Builders of packaging, woodworking and assembly machines need a double-acting pneumatic cylinder that pushes, pulls, lifts and clamps. It must replace any ISO 15552 cylinder of the same size without changes to the machine. Air is filtered but not oiled. Sawdust is common, so the end caps should have no pockets where it packs. Fitters set the end-of-stroke braking from the side that carries the air fittings, and renew the sliding seals on site with ordinary tools. Position sensors, 5 mm wide, drop in from outside anywhere along the stroke, on either side, and two may sit side by side.

We expect to sell 20,000 a year. The firm machines, hones and assembles, and buys from foundries, extruders, forges, moulders, stampers, platers and seal makers.

| Target | Limit |
|---|---|
| Stroke | 100 mm, +2/-0 |
| Force at 6 bar, after friction | 680 N out, 500 N back |
| Pressure | 10 bar working, 15 bar proof |
| Stopping, at 6 bar | 20 kg from 0.5 m/s, no metal-to-metal blow |
| Adjustable braking | over at least 15 mm at each end |
| Temperature | -20 to +80 °C |
| Mass | 1.4 kg at most |
| Works cost | 30 euros at most |

| Given interface | Size |
|---|---|
| Between mounting faces | 205 ±0.7 mm |
| Cross-section | within 58 mm square |
| Mounting threads, each end | four M6 on a 38 mm square, taking a screw 16 mm deep |
| Centring bosses | 35 d11; rear one 4 mm long |
| Rod | 16 mm; thread M12x1.25, 24 mm long; 13 mm spanner flats |
| Rod shoulder, retracted | 30 ±1.4 mm ahead of front face |
| Air ports | G1/4, 12.5 mm of thread, flat seat 20 mm across |

---

**Force picks the bore**

A 32 mm bore gives 804 mm² x 0.6 MPa = 483 N, short of 680 N before friction. The next standard bore, 40 mm, gives 1,257 mm² and 754 N out. Less the 16 mm rod, it gives 633 N back. That leaves 74 N and 133 N for friction.

At 10 bar each cap carries 1,257 N, and at 15 bar 1,885 N. These are small loads. Braking, sealing and room shape most of the parts.

**One screw position, two jobs**

The caps must come off for new seals, so a crimped tube is out, though it is cheap. A plain tube with four tie rods can be opened, but each sensor then needs a bracket. An extruded barrel brings sensor slots and screw channels in one section, and only its ends need drilling. That serves the cost limit.

The mounting threads take up the four corners. Separate cap screws would have to go between them, in the sides that hold the ports and the sensor slots, and the 58 mm limit leaves only 9 mm there between bore and edge. So one screw does both jobs: its M6 shank holds the cap to the barrel, and its long head has an M6 thread inside for the machine's mounting.

The head is 10 mm across and 22.5 mm long, and sits 0.5 mm below the face. Its 6.1 mm hexagon socket lets a mounting screw pass to the thread beneath. At 5 N m an M6 pulls about 5 / (0.2 x 0.006) = 4.2 kN, against 471 N a screw at proof pressure and about 900 N at the hardest landing worked out below. The screws are cold-headed boron steel, hardened to class 8.8 and zinc plated.

**Spending 205 mm**

Two 27 mm caps leave a 151 mm barrel. From that come two 8 mm spigots, two 3 mm buffers and 100.5 mm of travel, which leaves 28.5 mm for the piston. The extra 0.5 mm keeps the stroke from coming out short.

At the front, the bush and rod seal run forward into a 20 mm boss. The rod's flats and their ramps end 21.4 mm ahead of the face when retracted, 0.7 mm clear of the wiper; the hardest landing briefly uses up that gap. At the rear, the pocket is bored right to the mounting plane and the 4 mm boss closes it. The rod's end stops 2 mm short of that floor.

**Stopping 20 kg**

At 0.5 m/s the load holds 2.5 J. A rubber stop alone could take it, but at 4.2 kN/mm it would peak at about 5.4 kN on every stroke, and it can't be adjusted. Air does the braking here and a buffer takes the rest.

A 20 mm sleeve on each side of the piston enters a floating seal in the cap. From first full contact there are 17.4 mm left. Slowing to 0.3 m/s takes out 1.6 J, and the 754 N thrust adds 13.1 J over that length. Spread over 942 mm² x 17.4 mm, this is a mean of 9 bar. I allow for a 20 bar peak, still to be measured.

The buffer has six TPU pads with about 315 mm² of contact. With an assumed 40 MPa modulus and 3 mm of thickness, that gives the 4.2 kN/mm. The last 0.9 J, with thrust behind it, squeezes it 0.86 mm at 3.6 kN. That is inside the 2 mm at the rod's end, and below the piston nut's clamping force of 15 / (0.2 x 0.010) = 7.5 kN.

On the return, air lifts the seal 0.8 mm and flows round it. Six slots between the pads pass 6 x 3.5 x 1.8 = 38 mm², so the piston starts promptly even with the needle shut.

**A needle that mustn't be blown out**

Trapped air leaves through a 2 mm drilling, past a needle's cone and into the pocket. The needle's 5.9 mm collar is wider than its M4.5x0.5 thread, so the thread must be in a separate piece. A stainless retainer, M8x0.75 outside, is screwed into the cap over the brass needle and locked there with adhesive. The collar meets it after 2 mm of travel, or four turns.

The port and needle share the 27 mm between two screw counterbores. The port thread takes 13.16 mm and the retainer 8, so 5.84 mm remains for three walls. The port therefore sits 5 mm to one side of the centre and the needle 8 mm to the other. If the needle stood only 4 mm further from the mounting face than the port, its retainer's countersink would cut 0.7 mm into the port's 20 mm seat. It stands 6.5 mm further, which puts the centres 14.5 mm apart and the countersink 0.2 mm clear of the seat. That leaves walls of 1.5 mm between the retainer's thread and the cap's joint with the barrel, and 1.3 mm between the needle's bore and the floating seal's groove.

**Caps that must not leak**

Milling a front cap means starting from a block 55 x 55 x 55 mm, or 0.45 kg of aluminium. With 40,000 caps a year, a die pays. Faces without coring pockets leave thick sections, though, and ordinary pressure castings trap gas there. The pores open when bored, and the casting blisters in heat treatment. Gravity die-cast A356 avoids most of this and takes a T6 treatment, which the 114 MPa under each screw head calls for. Both caps share one drafted block with relieved sides. They are impregnated after machining, because the wall between the brake drilling and the floating seal's groove is only 1.1 mm.

**Barrel, piston and rod**

The barrel is 6063-T6, honed and anodised, with a wall of 2.48 mm. Hoop stress at 15 bar is 1.5 x 20 / 2.48 = 12 MPa. The same profile in carbon steel would add 0.26 kg in its round wall alone, which breaks the mass limit, and it would screen the sensor magnet.

The piston is turned from 6061-T6. An acetal ring carries it, and two lip seals face apart. At full extension this ring and the rod bush are 48 mm apart, centre to centre.

The rod is ground 420 stainless with 20 µm of hard chrome. Sleeves and piston are clamped on its 10.96 mm stub. The weakest section there is the 8.2 mm thread relief: 7.5 kN over 52.8 mm² is 142 MPa.

**Bought parts**

Seals, O-rings, wear ring, magnet, nuts and the oil-filled bronze bush are catalogue sizes. The bush and assembly grease suit unoiled air. Sleeves, buffers, needles, retainers and cap screws are the same at both ends, which also helps the cost.

**Order of assembly**

1. Press the bush into the front cap and snap in the rod seal.
2. Fit each cap's cushion seal and O-ring, then screw in needle and retainer together, free of grease and with adhesive on the retainer's outer thread only.
3. Put a buffer on each sleeve. Stack sleeve, O-ring, piston and second sleeve on the rod, and lock the nut with adhesive.
4. Fit the wear ring, magnet and lip seals, grease them, and slide the piston into the barrel.
5. Fit the caps, tighten the screws crosswise, add the rod nut and test for leaks.

**Check against the brief**

| Target | Verdict |
|---|---|
| Stroke | Met at nominal sizes: 100.5 mm at first touch, about 101 at 10 bar with the buffers squeezed. Barrel, spigots, piston and buffers may together take only 0.5 mm off, and their tolerances have yet to be set to that |
| Force | To be tested; 754 and 633 N before friction |
| 10 and 15 bar | To be tested: barrel and screws hold by calculation, but only a snap bead 0.8 mm high keeps the rod seal in |
| Stopping 20 kg | To be tested |
| Braking length | Met: 17.4 mm |
| Temperature | To be tested, above all the retainer's lock at 80 °C |
| Mass | Met: about 1.25 kg |
| Works cost | Not costed: bought parts and the firm's own work must be added up against the 30 euros before release; served by the profile, cast caps, double-duty screws and shared parts |
| Face spacing, rod shoulder | Met: 205 and 30 mm |
| Cross-section | Met: 55 mm square, needles fully out |
| Mounting threads | Met: a screw enters 16 mm, but the first 4.5 is recess and socket, so 11.5 grips |
| Bosses, rod end, port threads | Met: bosses 34.85 mm, where 35 d11 allows 34.76 to 34.92, and the rear one 4 mm long; rod 16 mm with M12x1.25 and 13 mm flats; G1/4 with 12.5 mm of thread; the rod's 24 mm of thread includes a 2.5 mm relief |
| Port seat | Met: the 20 mm circle is whole, 0.2 mm clear of the retainer's countersink; the retainer lies 0.2 mm below the face |
| Sensors | Slots met: two a side, 5.3 mm at the mouth; switching to be tested |
| Adjustment | Met: needles beside the ports |
| Sawdust | Partly met: no coring pockets, but dust can lie in the caps' side reliefs, the slots and the gaps round the screw heads. The reliefs carry on the slots' floors and are open to the side, so dust can be blown out along them; cast flush, the caps would shut the slots' ends. The screw heads that no mounting covers need eight TPU plugs, which aren't in the model yet: a 13 mm disc to close the 11 mm counterbore, and a stem to grip the 6.1 mm socket. Whether dust packs in the slots and reliefs stays open until a trial in sawdust; if it does, both need covers |
| Seal renewal | Met for sliding seals: a 6 mm key frees the caps, and 13 and 18 mm spanners the rod nut; the needle's O-ring is behind a retainer locked with adhesive |

The retainer is the weakest joint. Pressed in, it would have about 0.83 kN of grip at its loosest fit when hot, but only 0.55 kN if friction fell to 0.1. Then 0.55 x 0.2 x 4.5 = 0.5 N m on the needle would push it out, and air could shoot the needle at the fitter. A 2 mm key gives up to about 2.5 N m by my estimate, so the retainer is screwed in and locked.

Forced onto its seat at that torque, the needle pushes the retainer outwards with 2.5 / (0.2 x 0.0045) = 2.8 kN. The 4 mm of full thread below the countersink has 100 mm² round it; counting half of that as metal in the cap gives 56 MPa. Forced outwards, the needle tries to unscrew the retainer, and 2,500 / (100 x 4) = 6.3 MPa falls on the adhesive. I assume that it holds 8 MPa on these metals at 80 °C, which is still to be tested. If it gives way, the retainer turns with the needle and has more than five turns to go before it is free. Needles must still be seated lightly, because 2.8 kN would spread the edge of the aluminium seat. Only air holds the load, so the machine has to guard against its loss.

design.py (build123d, millimetres) builds the pieces and their assembly, and ends with product, the parts list, where each made piece names the folder of its shop programs. Its other words: bodies: what moves as one, the first standing still; joins: how the copies of a body hold; joints: a tree, each at 0 in the pose drawn; holds_by: the pair that keeps a setting, or hand, or load; flexible: thin and springy; stops: copies that meet at the end of a range; order: each copy with the way it comes from, and how far; show: about six seconds of the product at work; yearly: how many are made in a year; spec: the ratings, loads, sizes and flows of such a product.

FILE: design.py
"""Double-acting profile cylinder, ISO 15552, 40 bore x 100 stroke, with adjustable cushions, buffers and a magnetic piston."""
from math import radians, tan

from build123d import *


# ISO 15552, bore 40
BORE, STROKE = 40, 100
TRAVEL = STROKE + 0.5  # the stroke may come out long, never short
LENGTH = 105 + STROKE  # between the mounting faces
BOLT_SQUARE, MOUNT_DEPTH = 38, 16
BOSS_D, FRONT_BOSS, REAR_BOSS = 34.85, 20, 4  # centring bosses, 35 d11
ROD_SIZE, ROD_OUT = 16, 30
ROD_THREAD, ROD_PITCH, ROD_THREAD_L = 12, 1.25, 24
FLATS, FLATS_L = 13, 6

DRILL_POINT, LEAD_ANGLE, EDGE = 140, 30, 0.5
O_RINGS = {"Cap O-ring": (36.5, 2), "Needle O-ring": (4.2, 1), "Piston O-ring": (10.5, 1.5)}  # bore and cord

# Caps: z is the cylinder's axis, 0 at the mounting face; the port looks along +y
CAP_W, CAP_L, CAP_R, DRAFT = 55, 27, 7.5, 1
PORT_FACE = 27
WAIST, RELIEF_W, LUG_R, RELIEF_R = 44, 22, 2.5, 1
WEDGE_W, WEDGE_TIP_W, WEDGE_L, WEDGE_R = 10.6, 8.5, 25, 1
BOSS_FILLET, BOSS_CHAMFER = 0.2, 0.8  # the root stays inside the edge break of a mounting's 35 H11 bore
PORT_X, PORT_Z = 5, -15
PORT_D, PORT_PITCH, PORT_THREAD_L = 13.16, 1.337, 12.5  # ISO 228 G1/4
PORT_DRILL, PORT_DEPTH, PORT_TAPPED = 11.8, 22, PORT_THREAD_L + 3  # tapped deeper by the tap's lead
SPIGOT_D, SPIGOT_L, SPIGOT_LEAD = BORE - 0.05, 8, 1
SPIGOT_END = -CAP_L - SPIGOT_L
GLAND_D, GLAND_W, GLAND_Z = 36.8, 2.7, -CAP_L - 5.5  # O-ring groove
POCKET_D, POCKET_MOUTH, POCKET_FLOOR = 22, 24, 0
CUSHION_D, CUSHION_L = 20, 26  # cushion sleeves
CUSHION_GROOVE_D, CUSHION_GROOVE_W, CUSHION_GROOVE_Z = 28, 7.2, SPIGOT_END + 2
CUSHION_FLOAT = 0.8  # the cushion seal's lift as a check valve
BUSH_D, BUSH_L, BUSH_Z, THROAT_D = 20, 16, -9, 17
BUSH_WIDE, BUSH_TIGHT = 0.025, 0.04  # F7 bore and s7 outside before it is pressed in
SEAL_D, SEAL_Z, SEAL_FLOOR, SEAL_LEAD = 26, 10, 9, 1  # the rod seal's seat, with room ahead of the lips
BEAD_D, BEAD_W, BEAD_Z = 27.6, 2, 15  # the rod seal's retaining groove

# Cushion valve
NEEDLE_X, NEEDLE_Z = -8, -21.5  # the retainer's countersink clears the port's 20 mm seat
RETAINER_D, RETAINER_PITCH, RETAINER_CORE, RETAINER_L = 8, 0.75, 7.25, 6
RETAINER_TAPPED, RETAINER_NOSE_D, RETAINER_NOSE = 5.25, 7, 1  # the thread is milled; the nose reaches the floor below it
RETAINER_SLOT, RETAINER_SLOT_L = 1.2, 1  # for a forked driver, round the needle
RETAINER_SUNK = 0.2  # clear of a fitting's washer
NEEDLE_THREAD, NEEDLE_PITCH = 4.5, 0.5
NEEDLE_KEY, NEEDLE_KEY_L, NEEDLE_PILOT, NEEDLE_PILOT_L = 2.05, 2.5, 2.1, 3  # for a 2 mm key and 0.3 N m
NEEDLE_OUT, NEEDLE_IN = 0.5, 1.5  # travel from the preset
VALVE_D, VALVE_DEPTH, SEAT_D, SEAT_DRILLED = 6, 15, 2, 22
BYPASS_D, BYPASS_Y, BYPASS_MOUTH = 2, 14, 5  # its countersink opens past the buffer's rim
COLLAR_D, COLLAR_L, STEM_D, TIP_D, CONE_ANGLE = VALVE_D - 0.1, 3.8, 3, 1.2, 15
NEEDLE_GLAND_D, NEEDLE_GLAND_W, NEEDLE_RELIEF_D = 4.4, 1.4, 3.7
COLLAR_Z = -RETAINER_L - NEEDLE_OUT
NEEDLE_GLAND_Z = COLLAR_Z - (COLLAR_L + NEEDLE_GLAND_W) / 2

# Barrel
BARREL_W, BARREL_L, BARREL_R = 54, LENGTH - 2 * CAP_L, 7
TUBE_D, LOBE_W, PROFILE_R = 45, 10, 0.4
SLOT_Y, SLOT_MOUTH, RIB = 8.2, 5.3, 1.7
SLOT_W, SLOT_LIP = 7, 1.2  # T-slot for drop-in sensors 5 wide
HONED_D, BORE_LEAD = BORE + 0.04, 1.4  # 40 H9 once anodised
CHANNEL_D, BARREL_DRILLED, BARREL_TAPPED = 4.5, 22, 19  # screw channels, extruded small and drilled at the ends

# Cap screws
SCREW_D, SCREW_PITCH, SCREW_CORE, SCREW_CLEAR = 6, 1, 5, 6.6
HEAD_D, HEAD_SUNK, COUNTERBORE_D = 10, 0.5, 11
SOCKET, SOCKET_L = 6.1, 4  # for a 6 mm key and 5 N m
HEAD_L, SHANK_L, SHANK_THREAD_L = 22.5, 20, 18
HEAD_TAPPED = MOUNT_DEPTH + 2 * SCREW_PITCH  # the tap's lead lies past the mounting depth
HEAD_DRILLED = HEAD_TAPPED + 1.5 * SCREW_PITCH
HEAD_Z = -HEAD_SUNK - HEAD_L

# Piston: z is 0 at its rear face
BUFFER_D, BUFFER_T, BUFFER_WEB, PAD_BORE = 34, 3, 1.2, 24
PADS, AIR_SLOT = 6, 3.5  # the slots let air onto the whole face at the end of the stroke
PISTON_D, PISTON_L, PISTON_BORE = 39.2, BARREL_L - 2 * (SPIGOT_L + BUFFER_T) - TRAVEL, 11
LIP_GROOVE_D, LIP_GROOVE_W, LAND, LIP_SEAL_W = 32, 3.5, 2, 3.25
MAGNET_D, MAGNET_BORE, MAGNET_W, MAGNET_Z = 38, 32, 4, 7.5
BAND_BORE, BAND_W, BAND_Z, BAND_GAP = 37, 8, 13.3, 1.5
SIDE_PLAY = 0.1
STUB_GLAND_D, STUB_GLAND_W = 13.3, 2.1
PISTON_GROOVES = [  # diameter, start, width
    (LIP_GROOVE_D, PISTON_L - LAND - LIP_GROOVE_W, LIP_GROOVE_W),
    (BAND_BORE, BAND_Z - SIDE_PLAY, BAND_W + 2 * SIDE_PLAY),
    (MAGNET_BORE, MAGNET_Z - SIDE_PLAY, MAGNET_W + 2 * SIDE_PLAY),
    (LIP_GROOVE_D, LAND, LIP_GROOVE_W),
]
NOSE_D, NOSE_L = 17.5, 3  # the sleeve's lead-in
NECK_D, NECK_L = 18, 1.4  # the sleeve's neck traps the buffer's web

# Rod: z is 0 at the outer shoulder
CHROME, ROD_LEAD, THREAD_CHAMFER = 0.02, 1.4, 1.2
ROD_D = ROD_SIZE - 0.025 - 2 * CHROME  # 16 f7 once hard-chromed; threads and stub are masked
ROD_BODY = ROD_OUT + LENGTH + SPIGOT_END - BUFFER_T - PISTON_L - CUSHION_L
STUB_D, STUB_R, STUB_THREAD, STUB_THREAD_L = PISTON_BORE - 0.04, 0.4, 10, 10
UNDERCUT, UNDERCUT_W, UNDERCUT_R = 1.8, 2 * ROD_PITCH, 1  # thread reliefs
PISTON_NUT_Z = -ROD_BODY - 2 * CUSHION_L - PISTON_L
ROD_END = PISTON_NUT_Z - STUB_THREAD_L
ROD_NUT = ROD_THREAD, 18, 6  # ISO 8675: thread, across flats, height
PISTON_NUT = STUB_THREAD, 16, 8.4  # ISO 8673, 15 N m with thread locker
ROD_TURNED = 45  # the rod is free to turn


def point(d):
    """Length of a drill's point."""
    return d / 2 / tan(radians(DRILL_POINT / 2))


def cone_z(d):
    """Where the needle's cone has this diameter; screwed right in, it touches the seat's edge."""
    seat = NEEDLE_IN - VALVE_DEPTH - point(VALVE_D - SEAT_D)
    return seat + (d - SEAT_D) / 2 / tan(radians(CONE_ANGLE))


# Turned contours as (diameter, z), each from its free end
SPIGOT = [(SPIGOT_D - 2 * EDGE, SPIGOT_END), (SPIGOT_D, SPIGOT_END + SPIGOT_LEAD), (SPIGOT_D, -CAP_L)]
MOUTH = [(POCKET_MOUTH + EDGE, SPIGOT_END), (POCKET_MOUTH, SPIGOT_END + EDGE), (POCKET_MOUTH, CUSHION_GROOVE_Z + 1)]
BUSH_SEAT = [(BUSH_D + 2 * EDGE, BUSH_Z), (BUSH_D, BUSH_Z + 2 * EDGE), (BUSH_D, BUSH_Z + BUSH_L),
             (THROAT_D, BUSH_Z + BUSH_L), (THROAT_D, SEAL_Z + 1)]
ROD_NOSE = [(ROD_THREAD - 2 * THREAD_CHAMFER, ROD_THREAD_L), (ROD_THREAD, ROD_THREAD_L - THREAD_CHAMFER),
            (ROD_THREAD, 0), (ROD_D - 2 * EDGE, 0), (ROD_D, -ROD_LEAD)]
ROD_STUB = [(STUB_THREAD - 2 * THREAD_CHAMFER, ROD_END), (STUB_THREAD, ROD_END + THREAD_CHAMFER),
            (STUB_THREAD, PISTON_NUT_Z + UNDERCUT_W), (STUB_D, PISTON_NUT_Z + UNDERCUT_W + ROD_LEAD), (STUB_D, -ROD_BODY), (ROD_D, -ROD_BODY)]
PISTON_EDGE = [(PISTON_D - 2 * EDGE, 0), (PISTON_D, 2 * EDGE)]
PISTON_RIM = [(d, PISTON_L - z) for d, z in PISTON_EDGE] + PISTON_EDGE[::-1]
PISTON_SEAT = [(STUB_GLAND_D + EDGE, PISTON_L), (STUB_GLAND_D, PISTON_L - EDGE), (STUB_GLAND_D, PISTON_L - STUB_GLAND_W)]
CUSHION = [(NOSE_D, CUSHION_L), (CUSHION_D, CUSHION_L - NOSE_L), (CUSHION_D, 0)]
NEEDLE_TOP = [(NEEDLE_RELIEF_D, 0), (NEEDLE_THREAD, (NEEDLE_RELIEF_D - NEEDLE_THREAD) / 2),
              (NEEDLE_THREAD, COLLAR_Z), (COLLAR_D, COLLAR_Z)]
NEEDLE_TIP = [(TIP_D, cone_z(TIP_D)), (STEM_D, cone_z(STEM_D)), (STEM_D, COLLAR_Z - COLLAR_L), (COLLAR_D, COLLAR_Z - COLLAR_L)]
RETAINER = [(RETAINER_NOSE_D, -RETAINER_L), (RETAINER_NOSE_D, RETAINER_NOSE - RETAINER_L),
            (RETAINER_D, RETAINER_NOSE + EDGE - RETAINER_L), (RETAINER_D, -RETAINER_SUNK)]

SCREWS = [(x * BOLT_SQUARE / 2, y * BOLT_SQUARE / 2) for x, y in ((1, 1), (-1, 1), (-1, -1), (1, -1))]
PORT = Location((PORT_X, PORT_FACE, PORT_Z), (-90, 0, 0))
VALVE = Location((NEEDLE_X, PORT_FACE, NEEDLE_Z), (-90, 0, 0))


def ring(section):
    """A closed section of (diameter, z), revolved."""
    with BuildPart() as body:
        with BuildSketch(Plane.XZ):
            with BuildLine():
                Polyline([(d / 2, z) for d, z in section], close=True)
            make_face()
        revolve(axis=Axis.Z)
    return body.part


def turned(contour):
    """All that lies between a contour and the axis."""
    return ring([(0, contour[0][1]), *contour, (0, contour[-1][1])])


def band(inner, outer, z, width):
    return ring([(inner, z), (outer, z), (outer, z + width), (inner, z + width)])


def drilled(d, depth):
    """A hole from z = 0 down, with the drill's point."""
    return ring([(0, 0), (d, 0), (d, -depth), (0, -depth - point(d))])


def lead_in(d, length):
    """The cone at the mouth of a bore, from z = 0 down."""
    return turned([(d + 2 * length * tan(radians(LEAD_ANGLE)), 0), (d, -length)])


def cap_block(stock=0):
    """The cast block of both caps, with stock on its two faces: four lugs, and a wedge rib in each relieved side."""
    with BuildPart() as block:
        with BuildSketch(Plane.XY.offset(-CAP_L - stock)) as outline:
            RectangleRounded(CAP_W, CAP_W, CAP_R)
            with GridLocations(CAP_W, 0, 2, 1):
                Rectangle(CAP_W - WAIST, RELIEF_W, mode=Mode.SUBTRACT)
            corners = outline.vertices().filter_by(lambda v: abs(v.Y) < RELIEF_W / 2 + 1).group_by(lambda v: abs(v.X))
            fillet(corners[0], RELIEF_R)
            fillet(corners[1], LUG_R)
        extrude(amount=CAP_L + 2 * stock, taper=DRAFT)
        with BuildSketch(Plane.XY.offset(-CAP_L - stock)):
            RectangleRounded(BARREL_W + stock * (BARREL_W - WAIST + WEDGE_R) / WEDGE_L, WEDGE_W, WEDGE_R)
        with BuildSketch(Plane.XY.offset(WEDGE_L - CAP_L)):
            RectangleRounded(WAIST - WEDGE_R, WEDGE_TIP_W, WEDGE_R)
        loft(ruled=True)
    return block.part


def cap(boss_l, floor):
    """What both caps share: boss, spigot, cushion pocket, screw holes, port and needle valve."""
    with BuildPart() as body:
        add(cap_block())
        split(bisect_by=Plane.XZ.offset(-PORT_FACE))
        add(turned([(BOSS_D - 2 * BOSS_CHAMFER, boss_l), (BOSS_D, boss_l - BOSS_CHAMFER), (BOSS_D, 0)]))
        face = body.faces().filter_by(Plane.XY).filter_by_position(Axis.Z, -EDGE, EDGE)[0]
        fillet(face.inner_wires()[0].edges(), BOSS_FILLET)
        add(turned(SPIGOT))
        add(band(GLAND_D, BORE, GLAND_Z, GLAND_W), mode=Mode.SUBTRACT)
        add(turned([(POCKET_D, SPIGOT_END), (POCKET_D, floor)]), mode=Mode.SUBTRACT)
        add(turned(MOUTH), mode=Mode.SUBTRACT)
        add(band(0, CUSHION_GROOVE_D, CUSHION_GROOVE_Z, CUSHION_GROOVE_W), mode=Mode.SUBTRACT)
        with Locations(*SCREWS):
            CounterBoreHole(SCREW_CLEAR / 2, COUNTERBORE_D / 2, -HEAD_Z)
        with Locations(PORT):
            add(drilled(PORT_DRILL, PORT_DEPTH), mode=Mode.SUBTRACT)
            Hole(PORT_D / 2, PORT_TAPPED)
            add(lead_in(PORT_D, EDGE), mode=Mode.SUBTRACT)
        with Locations(VALVE):
            Hole(RETAINER_CORE / 2, RETAINER_L)
            Hole(RETAINER_D / 2, RETAINER_TAPPED)
            add(drilled(VALVE_D, VALVE_DEPTH), mode=Mode.SUBTRACT)
            add(drilled(SEAT_D, SEAT_DRILLED), mode=Mode.SUBTRACT)
            add([lead_in(RETAINER_D, EDGE), Pos(Z=-RETAINER_L) * lead_in(VALVE_D, EDGE)], mode=Mode.SUBTRACT)
        with Locations(Location((NEEDLE_X, BYPASS_Y, SPIGOT_END), (180, 0, 0))):
            add(drilled(BYPASS_D, NEEDLE_Z - SPIGOT_END), mode=Mode.SUBTRACT)
            CounterSinkHole(BYPASS_D / 2, BYPASS_MOUTH / 2, SPIGOT_L, 90)
    return body.part


def make_front_cap():
    with BuildPart() as body:
        add(cap(FRONT_BOSS, BUSH_Z))
        add(turned(BUSH_SEAT), mode=Mode.SUBTRACT)
        add(turned([(SEAL_D, FRONT_BOSS), (SEAL_D, SEAL_FLOOR)]), mode=Mode.SUBTRACT)
        add([Pos(Z=FRONT_BOSS) * lead_in(SEAL_D, SEAL_LEAD), Pos(Z=SEAL_FLOOR) * lead_in(THROAT_D, SEAL_LEAD)], mode=Mode.SUBTRACT)
        add(band(0, BEAD_D, BEAD_Z, BEAD_W), mode=Mode.SUBTRACT)
    return body.part


def make_rear_cap():
    return cap(REAR_BOSS, POCKET_FLOOR)


def barrel_outline():
    """A round tube with four diagonal lobes and two sensor slots a side."""
    depth = (BARREL_W - WAIST) / 2
    with BuildSketch() as outline:
        for angle in (45, -45):
            Rectangle(2 * BARREL_W, LOBE_W, rotation=angle)
        RectangleRounded(BARREL_W, BARREL_W, BARREL_R, mode=Mode.INTERSECT)
        Circle(TUBE_D / 2)
        with GridLocations(0, 2 * SLOT_Y, 1, 2):
            Rectangle(BARREL_W, SLOT_W + 2 * RIB)
        with GridLocations(WAIST + depth - SLOT_LIP, 2 * SLOT_Y, 2, 2):
            Rectangle(depth - SLOT_LIP, SLOT_W, mode=Mode.SUBTRACT)
        with GridLocations(BARREL_W, 2 * SLOT_Y, 2, 2):
            Rectangle(depth, SLOT_MOUTH, mode=Mode.SUBTRACT)
        fillet(outline.vertices().filter_by(lambda v: min(abs(v.X), abs(v.Y)) < BOLT_SQUARE / 2), PROFILE_R)
    return outline.sketch


def make_barrel():
    with BuildPart() as barrel:
        with BuildSketch():
            add(barrel_outline())
            Circle(HONED_D / 2, mode=Mode.SUBTRACT)
            with Locations(*SCREWS):
                Circle(CHANNEL_D / 2, mode=Mode.SUBTRACT)
        extrude(amount=-BARREL_L)
        with Locations((0, 0, 0), Location((0, 0, -BARREL_L), (180, 0, 0))):
            add(lead_in(HONED_D, BORE_LEAD), mode=Mode.SUBTRACT)
            with Locations(*SCREWS):
                add(drilled(SCREW_CORE, BARREL_DRILLED), mode=Mode.SUBTRACT)
                CounterSinkHole(SCREW_D / 2, (SCREW_D + EDGE) / 2, BARREL_TAPPED, 90)
    return barrel.part


def make_cap_screw():
    """z is 0 under the head, whose inside thread is the M6 mounting thread of ISO 15552."""
    with BuildPart() as screw:
        add(turned([(HEAD_D, HEAD_L), (HEAD_D, 0), (SCREW_D, 0), (SCREW_D, -SHANK_L)]))
        tip, _, top = screw.edges().filter_by(GeomType.CIRCLE).group_by(Axis.Z)
        chamfer(tip + top, EDGE)
        fillet(screw.edges().filter_by_position(Axis.Z, -EDGE, EDGE), EDGE / 2)
        with BuildSketch(Plane.XY.offset(HEAD_L)):
            RegularPolygon(SOCKET / 2, 6, major_radius=False)
        extrude(amount=-SOCKET_L, mode=Mode.SUBTRACT)
        with Locations((0, 0, HEAD_L)):
            add(drilled(SCREW_CORE, HEAD_DRILLED), mode=Mode.SUBTRACT)
            Hole(SCREW_D / 2, HEAD_TAPPED)
    return screw.part


def make_piston_rod():
    """The flats run out in ramps, over which the rod seal's lips ride when the front cap goes on."""
    rise = (ROD_SIZE - FLATS) / 2
    with BuildPart() as rod:
        add(turned(ROD_NOSE + ROD_STUB[::-1]))
        fillet(rod.edges().filter_by(GeomType.CIRCLE).sort_by_distance((0, 0, -ROD_BODY))[0], STUB_R)
        with BuildSketch(Plane.XZ), Locations(((ROD_THREAD - UNDERCUT) / 2, 0), ((STUB_THREAD - UNDERCUT) / 2, PISTON_NUT_Z)):
            RectangleRounded(ROD_SIZE, UNDERCUT_W, UNDERCUT_R, align=Align.MIN)
        revolve(axis=Axis.Z, mode=Mode.SUBTRACT)
        with BuildSketch(Plane.YZ):
            Polygon((FLATS / 2, 0), (FLATS / 2, -FLATS_L), (ROD_SIZE / 2, -FLATS_L - rise / tan(radians(LEAD_ANGLE))), (ROD_SIZE / 2, 0), align=None)
            mirror(about=Plane.YZ)
        extrude(amount=ROD_SIZE, both=True, mode=Mode.SUBTRACT)
    return rod.part


def make_piston():
    with BuildPart() as piston:
        add(turned(PISTON_RIM))
        Hole(PISTON_BORE / 2)
        add(turned(PISTON_SEAT), mode=Mode.SUBTRACT)
        for d, z, width in PISTON_GROOVES:
            add(band(d, BORE, z, width), mode=Mode.SUBTRACT)
    return piston.part


def make_cushion_sleeve():
    with BuildPart() as sleeve:
        add(turned(CUSHION))
        add(band(NECK_D, BORE, 0, NECK_L), mode=Mode.SUBTRACT)
        Hole(PISTON_BORE / 2)
        chamfer(sleeve.edges().filter_by(GeomType.CIRCLE).group_by(SortBy.RADIUS)[0], EDGE)
    return sleeve.part


def make_buffer():
    """It lies on the piston's face, stretched on the sleeve's neck; its pads land on the spigot with what the air cushion leaves."""
    bore = NECK_D - 2 * SIDE_PLAY
    with BuildPart() as buffer:
        add(ring([(bore, 0), (BUFFER_D, 0), (BUFFER_D - EDGE, BUFFER_T), (PAD_BORE + EDGE, BUFFER_T), (PAD_BORE, BUFFER_WEB), (bore, BUFFER_WEB)]))
        with BuildSketch(Plane.XY.offset(BUFFER_WEB)), PolarLocations(BUFFER_D / 2, PADS, 180 / PADS):
            Rectangle(BUFFER_D - NECK_D, AIR_SLOT)
        extrude(amount=BUFFER_T, mode=Mode.SUBTRACT)
    return buffer.part


def make_cushion_needle():
    with BuildPart() as needle:
        add(turned(NEEDLE_TOP + NEEDLE_TIP[::-1]))
        add(band(NEEDLE_RELIEF_D, VALVE_D, COLLAR_Z, 2 * NEEDLE_PITCH), mode=Mode.SUBTRACT)
        add(band(NEEDLE_GLAND_D, VALVE_D, NEEDLE_GLAND_Z, NEEDLE_GLAND_W), mode=Mode.SUBTRACT)
        add(drilled(NEEDLE_PILOT, NEEDLE_PILOT_L), mode=Mode.SUBTRACT)
        with BuildSketch():
            RegularPolygon(NEEDLE_KEY / 2, 6, major_radius=False)
        extrude(amount=-NEEDLE_KEY_L, mode=Mode.SUBTRACT)
    return needle.part


def make_needle_retainer():
    with BuildPart() as retainer:
        add(turned(RETAINER))
        Hole(NEEDLE_THREAD / 2)
        Box(2 * RETAINER_D, RETAINER_SLOT, 2 * (RETAINER_SUNK + RETAINER_SLOT_L), mode=Mode.SUBTRACT)
    return retainer.part


def make_nut(thread_d, flats, height):
    with BuildPart() as nut:
        Cylinder(flats / 2 + 2, height, align=(Align.CENTER, Align.CENTER, Align.MIN))
        for end in (0, -1):
            face = nut.faces().sort_by(Axis.Z)[end]
            chamfer(face.edges(), 2.1, 1.2, reference=face)
        with BuildSketch():
            RegularPolygon(flats / 2, 6, major_radius=False)
            Circle(thread_d / 2, mode=Mode.SUBTRACT)
        extrude(amount=height, mode=Mode.INTERSECT)
    return nut.part


def make_rod_bush():
    """It is pressed into its H7 seat on a shouldered m5 mandrel, so that its bore is sized last, to 16 H7."""
    with BuildPart() as bush:
        add(band(ROD_SIZE + BUSH_WIDE, BUSH_D + BUSH_TIGHT, 0, BUSH_L))
        chamfer(bush.edges().filter_by(GeomType.CIRCLE), EDGE)
    return bush.part


def make_wear_ring():
    with BuildPart() as guide:
        add(band(BAND_BORE, BORE - 0.08, 0, BAND_W))
        Box(BORE, BAND_GAP, BORE, align=(Align.MIN, Align.CENTER, Align.CENTER), mode=Mode.SUBTRACT)
    return guide.part


def make_magnet_ring():
    with BuildPart() as magnet:
        add(band(MAGNET_BORE, MAGNET_D, 0, MAGNET_W))
        Box(BORE, EDGE, BORE, align=(Align.MAX, Align.CENTER, Align.CENTER), mode=Mode.SUBTRACT)
    return magnet.part


def u_cup(inner, outer, height):
    """A lip ring with its lips at z = 0, spread as moulded, 0.3 into the faces that they seal."""
    middle = (inner + outer) / 2
    return ring([(inner - 0.6, 0.6), (inner + 0.4, 0), (inner + 1.8, 0), (middle - 1, height / 2), (middle + 1, height / 2),
                 (outer - 1.8, 0), (outer - 0.4, 0), (outer + 0.6, 0.6), (outer - 0.4, height), (inner + 0.4, height)])


def make_piston_seal():
    return u_cup(LIP_GROOVE_D, BORE, LIP_SEAL_W)


def make_cushion_seal():
    """A floating ring; z is 0 at its flat back. Cushion pressure shuts its lip on the sleeve and its back on the groove's wall.
    Air from the port lifts it off that wall, and passes round its rim and between the studs that centre and stop it."""
    bore, rim, body, lip = CUSHION_D + 0.4, CUSHION_GROOVE_D - 2, -5, -7
    studs, stud_w, stud_h, stud_l = 6, 2.5, 2.2, 5
    with BuildPart() as seal:
        add(ring([(bore + 0.8, 0), (rim, 0), (rim, body), (bore + 2, body), (CUSHION_D + 0.8, lip),
                  (CUSHION_D - 0.6, lip + 0.4), (bore, body), (bore, -0.4)]))
        with BuildSketch(Plane.XY.offset(CUSHION_FLOAT - CUSHION_GROOVE_W)), PolarLocations((CUSHION_GROOVE_D - EDGE - stud_h) / 2, studs):
            Rectangle(stud_h, stud_w)
        extrude(amount=stud_l)
    return seal.part


def make_rod_seal():
    bead, face, wiper = BEAD_Z - SEAL_Z, 8, 10.7
    with BuildPart() as seal:
        add(u_cup(ROD_SIZE, SEAL_D, bead))
        add(ring([(ROD_SIZE + 0.4, bead), (SEAL_D, bead), (BEAD_D, bead + BEAD_W / 2), (BEAD_D, bead + BEAD_W),
                  (SEAL_D, bead + BEAD_W), (SEAL_D, face), (SEAL_D - 3, face), (SEAL_D - 4, face - 1), (ROD_SIZE + 4.5, face - 1),
                  (ROD_SIZE + 1.5, wiper), (ROD_SIZE - 0.4, wiper), (ROD_SIZE + 0.4, face)]))
    return seal.part


def make_o_ring(bore, cord):
    with BuildPart() as o_ring:
        Torus((bore + cord) / 2, cord / 2)
    return o_ring.part


# The cylinder lies along x with its rod retracted and its ports up
AXIS_Z = CAP_W / 2
FRONT = Pos(0, 0, AXIS_Z) * Plane.YZ.location
FLIP = Rot(0, 180, 0)
REAR = FRONT * Pos(Z=-LENGTH) * FLIP
ENDS = (FRONT, REAR)
ROD = FRONT * Pos(Z=ROD_OUT)
PISTON = FRONT * Pos(Z=BUFFER_T - LENGTH - SPIGOT_END)
PISTON_FACES = (PISTON * Pos(Z=PISTON_L), PISTON * FLIP)

if __name__ == "__main__":
    screw, needle, retainer = make_cap_screw(), make_cushion_needle(), make_needle_retainer()
    piston_seal, cushion_seal, sleeve, buffer = make_piston_seal(), make_cushion_seal(), make_cushion_sleeve(), make_buffer()
    cap_o_ring, needle_o_ring, piston_o_ring = (make_o_ring(*size) for size in O_RINGS.values())
    assembly = Compound(children=[
        FRONT * Pos(Z=-CAP_L) * make_barrel(),  # Barrel-1
        FRONT * make_front_cap(),  # Front cap-1
        REAR * make_rear_cap(),  # Rear cap-1
        *[end * Pos(x, y, HEAD_Z) * screw for end in ENDS for x, y in SCREWS],  # Cap screw
        *[end * Pos(Z=GLAND_Z + GLAND_W / 2) * cap_o_ring for end in ENDS],  # Cap O-ring
        *[end * Pos(Z=CUSHION_GROOVE_Z + CUSHION_GROOVE_W) * cushion_seal for end in ENDS],  # Cushion seal
        *[end * VALVE * needle for end in ENDS],  # Cushion needle
        *[end * VALVE * Pos(Z=COLLAR_Z - COLLAR_L / 2) * needle_o_ring for end in ENDS],  # Needle O-ring
        *[end * VALVE * retainer for end in ENDS],  # Needle retainer
        FRONT * Pos(Z=BUSH_Z) * make_rod_bush(),  # Rod bush-1
        FRONT * Pos(Z=SEAL_Z) * make_rod_seal(),  # Rod seal-1
        ROD * Rot(Z=ROD_TURNED) * make_piston_rod(),  # Piston rod-1
        ROD * make_nut(*ROD_NUT),  # Rod nut-1
        ROD * Pos(Z=PISTON_NUT_Z) * FLIP * make_nut(*PISTON_NUT),  # Piston nut-1
        PISTON * make_piston(),  # Piston-1
        *[face * sleeve for face in PISTON_FACES],  # Cushion sleeve
        *[face * buffer for face in PISTON_FACES],  # Buffer
        PISTON * Pos(Z=PISTON_L - STUB_GLAND_W / 2) * piston_o_ring,  # Piston O-ring-1
        *[face * FLIP * Pos(Z=LAND + SIDE_PLAY) * piston_seal for face in PISTON_FACES],  # Piston seal
        PISTON * Pos(Z=MAGNET_Z) * make_magnet_ring(),  # Magnet ring-1
        PISTON * Pos(Z=BAND_Z) * make_wear_ring(),  # Wear ring-1
    ])

AHEAD, BACK, UP, DOWN = [1, 0, 0], [-1, 0, 0], [0, 0, 1], [0, 0, -1]
SIDES = [(1, "front", "Front cap-1", FRONT), (2, "rear", "Rear cap-1", REAR)]


def at(place, x=0, y=0, z=0):
    return [round(v, 3) for v in (place * Pos(x, y, z)).position]


def thread(male, d, pitch, z0, z1, place=Location()):
    return {"male": male, "d": d, "pitch": pitch, "from": at(place, z=z0), "to": at(place, z=z1)}


def put(way, travel, *copies):
    return {"put": list(copies), "from": way, "travel": travel}


def valve_steps(n):
    """The retainer is screwed onto the needle, and the two are screwed into the cap together."""
    return [{"put": [f"Cushion needle-{n}"]}, put(DOWN, 12, f"Needle O-ring-{n}"), put(UP, 8, f"Needle retainer-{n}")]


def cap_steps(n, copy, inside):
    return [{"put": [copy]}, *([put(BACK, 50, "Rod bush-1"), put(AHEAD, 15, "Rod seal-1")] if n == 1 else []),
            put(inside, 12, f"Cushion seal-{n}"), put(inside, 10, f"Cap O-ring-{n}"), put(UP, 20, f"@valve {n}")]


CAP_THREADS = [thread(False, PORT_D, PORT_PITCH, 0, -PORT_THREAD_L, PORT), thread(False, RETAINER_D, RETAINER_PITCH, 0, -RETAINER_TAPPED, VALVE)]
product = {
    "name": "Profile pneumatic cylinder, ISO 15552, 40 x 100",
    "yearly": 20000,
    "pieces": {
        "Barrel": {"folder": "barrel", "material": "aluminium 6063-T6", "finish": "anodised aluminium", "threads": [
            thread(False, SCREW_D, SCREW_PITCH, z, z - BARREL_TAPPED, Pos(x, y)) for z in (0, BARREL_TAPPED - BARREL_L) for x, y in SCREWS]},
        "Front cap": {"folder": "front_cap", "material": "aluminium A356", "finish": "#d2d3d5 paint", "threads": CAP_THREADS},
        "Rear cap": {"folder": "rear_cap", "material": "aluminium A356", "finish": "#d2d3d5 paint", "threads": CAP_THREADS},
        "Cap screw": {"folder": "cap_screw", "material": "bolt steel 23MnB4", "finish": "zinc steel", "threads": [
            thread(True, SCREW_D, SCREW_PITCH, -SHANK_L, SHANK_THREAD_L - SHANK_L),
            thread(False, SCREW_D, SCREW_PITCH, HEAD_L - SOCKET_L, HEAD_L - HEAD_TAPPED)]},
        "Piston rod": {"folder": "piston_rod", "material": "stainless steel 420", "finish": "stainless steel", "threads": [
            thread(True, ROD_THREAD, ROD_PITCH, ROD_THREAD_L, 0), thread(True, STUB_THREAD, ROD_PITCH, ROD_END, PISTON_NUT_Z)]},
        "Piston": {"folder": "piston", "material": "aluminium 6061-T6", "finish": "aluminium"},
        "Cushion sleeve": {"folder": "cushion_sleeve", "material": "aluminium 6061-T6", "finish": "aluminium"},
        "Buffer": {"folder": "buffer", "material": "TPU", "finish": "#d9c98f plastic"},  # 90 Shore A
        "Cushion needle": {"folder": "cushion_needle", "material": "brass C360", "finish": "brass",
                           "threads": [thread(True, NEEDLE_THREAD, NEEDLE_PITCH, 0, COLLAR_Z + 2 * NEEDLE_PITCH)]},
        "Needle retainer": {"folder": "needle_retainer", "material": "stainless steel 303", "finish": "stainless steel",
                            "threads": [thread(False, NEEDLE_THREAD, NEEDLE_PITCH, -RETAINER_SUNK, -RETAINER_L),
                                        thread(True, RETAINER_D, RETAINER_PITCH, RETAINER_NOSE - RETAINER_L, -RETAINER_SUNK)]},
        **{name: {"bought": f"{kind} M{d}x{ROD_PITCH}", "material": "steel", "finish": "zinc steel", "threads": [thread(False, d, ROD_PITCH, 0, height)]}
           for name, kind, (d, _, height) in (("Rod nut", "thin hexagon nut ISO 8675", ROD_NUT), ("Piston nut", "hexagon nut ISO 8673", PISTON_NUT))},
        "Rod bush": {"bought": "oil-filled sintered bronze bush ISO 2795 16x20x16, F7/s7", "material": "sintered bronze", "finish": "bronze"},
        "Rod seal": {"bought": "pneumatic rod lip seal with wiper 16x26x10.7", "material": "rubber PU", "finish": "black rubber"},
        "Piston seal": {"bought": "pneumatic piston lip seal 40x32x3.25", "material": "rubber PU", "finish": "black rubber"},
        "Cushion seal": {"bought": "pneumatic floating cushion seal 20x28x7", "material": "rubber PU", "finish": "black rubber"},
        "Wear ring": {"bought": "split piston guide ring 40x37x8", "material": "acetal (POM)", "finish": "white plastic", "flexible": True},
        "Magnet ring": {"bought": "split rubber-bonded ferrite magnet ring 38x32x4", "material": "rubber NBR", "finish": "brown rubber", "grams": 5},  # ferrite in an NBR binder
        **{name: {"bought": f"ORING {bore}x{cord}", "material": "rubber NBR"} for name, (bore, cord) in O_RINGS.items()},
    },
    "bodies": {
        "housing": ["Barrel-1", "Front cap-1", "Rear cap-1"],
        "rod": ["Piston rod-1", "Rod nut-1", "Piston nut-1", "Piston-1", "Cushion sleeve-1", "Cushion sleeve-2", "Buffer-1", "Buffer-2",
                "Piston O-ring-1", "Piston seal-1", "Piston seal-2", "Magnet ring-1", "Wear ring-1"],
        **{f"{side} needle": [f"Cushion needle-{n}", f"Needle O-ring-{n}"] for n, side, _, _ in SIDES},
        **{f"{side} cushion seal": [f"Cushion seal-{n}"] for n, side, _, _ in SIDES},
    },
    "joins": [["Rod bush-1", "Front cap-1", "press"], *[[f"Needle retainer-{n}", copy, "glue"] for n, _, copy, _ in SIDES],
              ["Piston nut-1", "Piston rod-1", "glue"]],
    "joints": [
        {"name": "stroke", "type": "turn-slide", "on": "housing", "moves": "rod", "at": at(FRONT), "axis": AHEAD, "range": [0, TRAVEL], "holds_by": "load"},
        *[{"name": f"{side} cushion", "type": "screw", "on": "housing", "moves": f"{side} needle", "at": at(end * VALVE), "axis": UP,
           "pitch": NEEDLE_PITCH, "range": [-360 * NEEDLE_IN / NEEDLE_PITCH, 360 * NEEDLE_OUT / NEEDLE_PITCH],
           "holds_by": [f"Needle O-ring-{n}", copy]} for n, side, copy, end in SIDES],
        *[{"name": f"{side} check", "type": "slide", "on": "housing", "moves": f"{side} cushion seal", "at": at(end, z=CUSHION_GROOVE_Z), "axis": inward,
           "range": [0, CUSHION_FLOAT], "holds_by": "load"} for (_, side, _, end), inward in zip(SIDES, (BACK, AHEAD))],
    ],
    "stops": [
        {"joint": "stroke.slide", "at": 0, "between": ["Buffer-2", "Rear cap-1"]},
        {"joint": "stroke.slide", "at": TRAVEL, "between": ["Buffer-1", "Front cap-1"]},
        *[{"joint": f"{side} check", "at": lift, "between": [f"Cushion seal-{n}", copy]} for n, side, copy, _ in SIDES for lift in (0, CUSHION_FLOAT)],
        *[{"joint": f"{side} cushion", "at": 360 * travel / NEEDLE_PITCH, "between": [f"Cushion needle-{n}", other]}
          for n, side, copy, _ in SIDES for travel, other in ((-NEEDLE_IN, copy), (NEEDLE_OUT, f"Needle retainer-{n}"))],
    ],
    "order": [
        {"group": "valve 1", "steps": valve_steps(1)},
        {"group": "valve 2", "steps": valve_steps(2)},
        {"group": "front end", "steps": cap_steps(1, "Front cap-1", BACK)},
        {"group": "rear end", "steps": cap_steps(2, "Rear cap-1", AHEAD)},
        *[{"group": f"sleeve {n}", "steps": [{"put": [f"Cushion sleeve-{n}"]}, put(neck, 5, f"Buffer-{n}")]} for n, neck in ((1, BACK), (2, AHEAD))],
        {"group": "piston and rod", "steps": [
            {"put": ["Piston rod-1"]}, put(BACK, 95, "@sleeve 1"), put(BACK, 70, "Piston O-ring-1"), put(BACK, 70, "Piston-1"),
            put(BACK, 40, "@sleeve 2"), put(BACK, 15, "Piston nut-1"), put(BACK, 65, "Wear ring-1"), put(BACK, 55, "Magnet ring-1"),
            put(BACK, 45, "Piston seal-2"), put(AHEAD, 200, "Piston seal-1")]},
        {"put": ["Barrel-1"]},
        put(AHEAD, 185, "@piston and rod"),
        put(BACK, 40, "@rear end"),
        put(AHEAD, 100, "@front end"),
        put(AHEAD, 45, *[f"Cap screw-{n}" for n in (1, 2, 3, 4)]),
        put(BACK, 45, *[f"Cap screw-{n}" for n in (5, 6, 7, 8)]),
        put(AHEAD, 30, "Rod nut-1"),
    ],
    "show": [
        {"move": {"front cushion": -360, "rear cushion": -360}, "seconds": 1},
        {"move": {"rear check": CUSHION_FLOAT}, "seconds": 0.1},
        {"move": {"stroke.slide": STROKE - 20}, "seconds": 1, "steady": True}, {"move": {"stroke.slide": TRAVEL}, "seconds": 1},
        {"move": {"front check": CUSHION_FLOAT, "rear check": 0}, "seconds": 0.1},
        {"move": {"stroke.slide": 20}, "seconds": 1, "steady": True}, {"move": {"stroke.slide": 0}, "seconds": 1},
        {"move": {"front cushion": 0, "rear cushion": 0, "front check": 0}, "seconds": 1},
    ],
    "spec": {
        "size": [REAR_BOSS + LENGTH + ROD_OUT + ROD_THREAD_L, CAP_W, AXIS_Z + PORT_FACE],
        "grams": 1250,
        "mates": [["Front cap-1", "ISO cylinder front 40", at(FRONT), AHEAD], ["Rear cap-1", "ISO cylinder 40", at(REAR), BACK],
                  ["Piston rod-1", "rod thread M12x1.25"], *[[copy, "G1/4 port", at(end * PORT), UP] for _, _, copy, end in SIDES]],
        "work": [{"drive": "stroke.slide", "by": "fluid", "out": "stroke.slide", "travel": STROKE, "newtons": 680, "rated": 754}],
        "loads": [{"in": "Barrel-1", "bar": 10}, {"joint": "stroke.slide", "newtons": 1257}],
        "flows": [
            *[{"of": "air", "bar": 10, "in": at(end * PORT, z=-2), "out": at(end, y=BYPASS_Y, z=SPIGOT_END - 10),
               "open": {"stroke.slide": STROKE / 2}} for end in ENDS],
            *[{"of": "air", "bar": 10, "in": at(end, NEEDLE_X, BYPASS_Y, -CAP_L), "out": at(end * PORT, z=-2),
               "open": {"stroke.slide": cushioned, f"{side} cushion": 0},
               "shut": {"stroke.slide": cushioned, f"{side} cushion": -360 * NEEDLE_IN / NEEDLE_PITCH}}
              for (_, side, _, end), cushioned in zip(SIDES, (STROKE - 10, 10))],
            # The start of a stroke with the needle shut: round the lifted cushion seal and through the buffer's slots to the piston's rim
            *[{"of": "air", "bar": 10, "in": at(end * PORT, z=-2), "out": at(end, y=-(BUFFER_D + BORE) / 4, z=SPIGOT_END - BUFFER_T / 2),
               "open": {"stroke.slide": home, f"{side} cushion": -360 * NEEDLE_IN / NEEDLE_PITCH, f"{side} check": CUSHION_FLOAT}}
              for (_, side, _, end), home in zip(SIDES, (TRAVEL, 0))],
        ],
    },
}
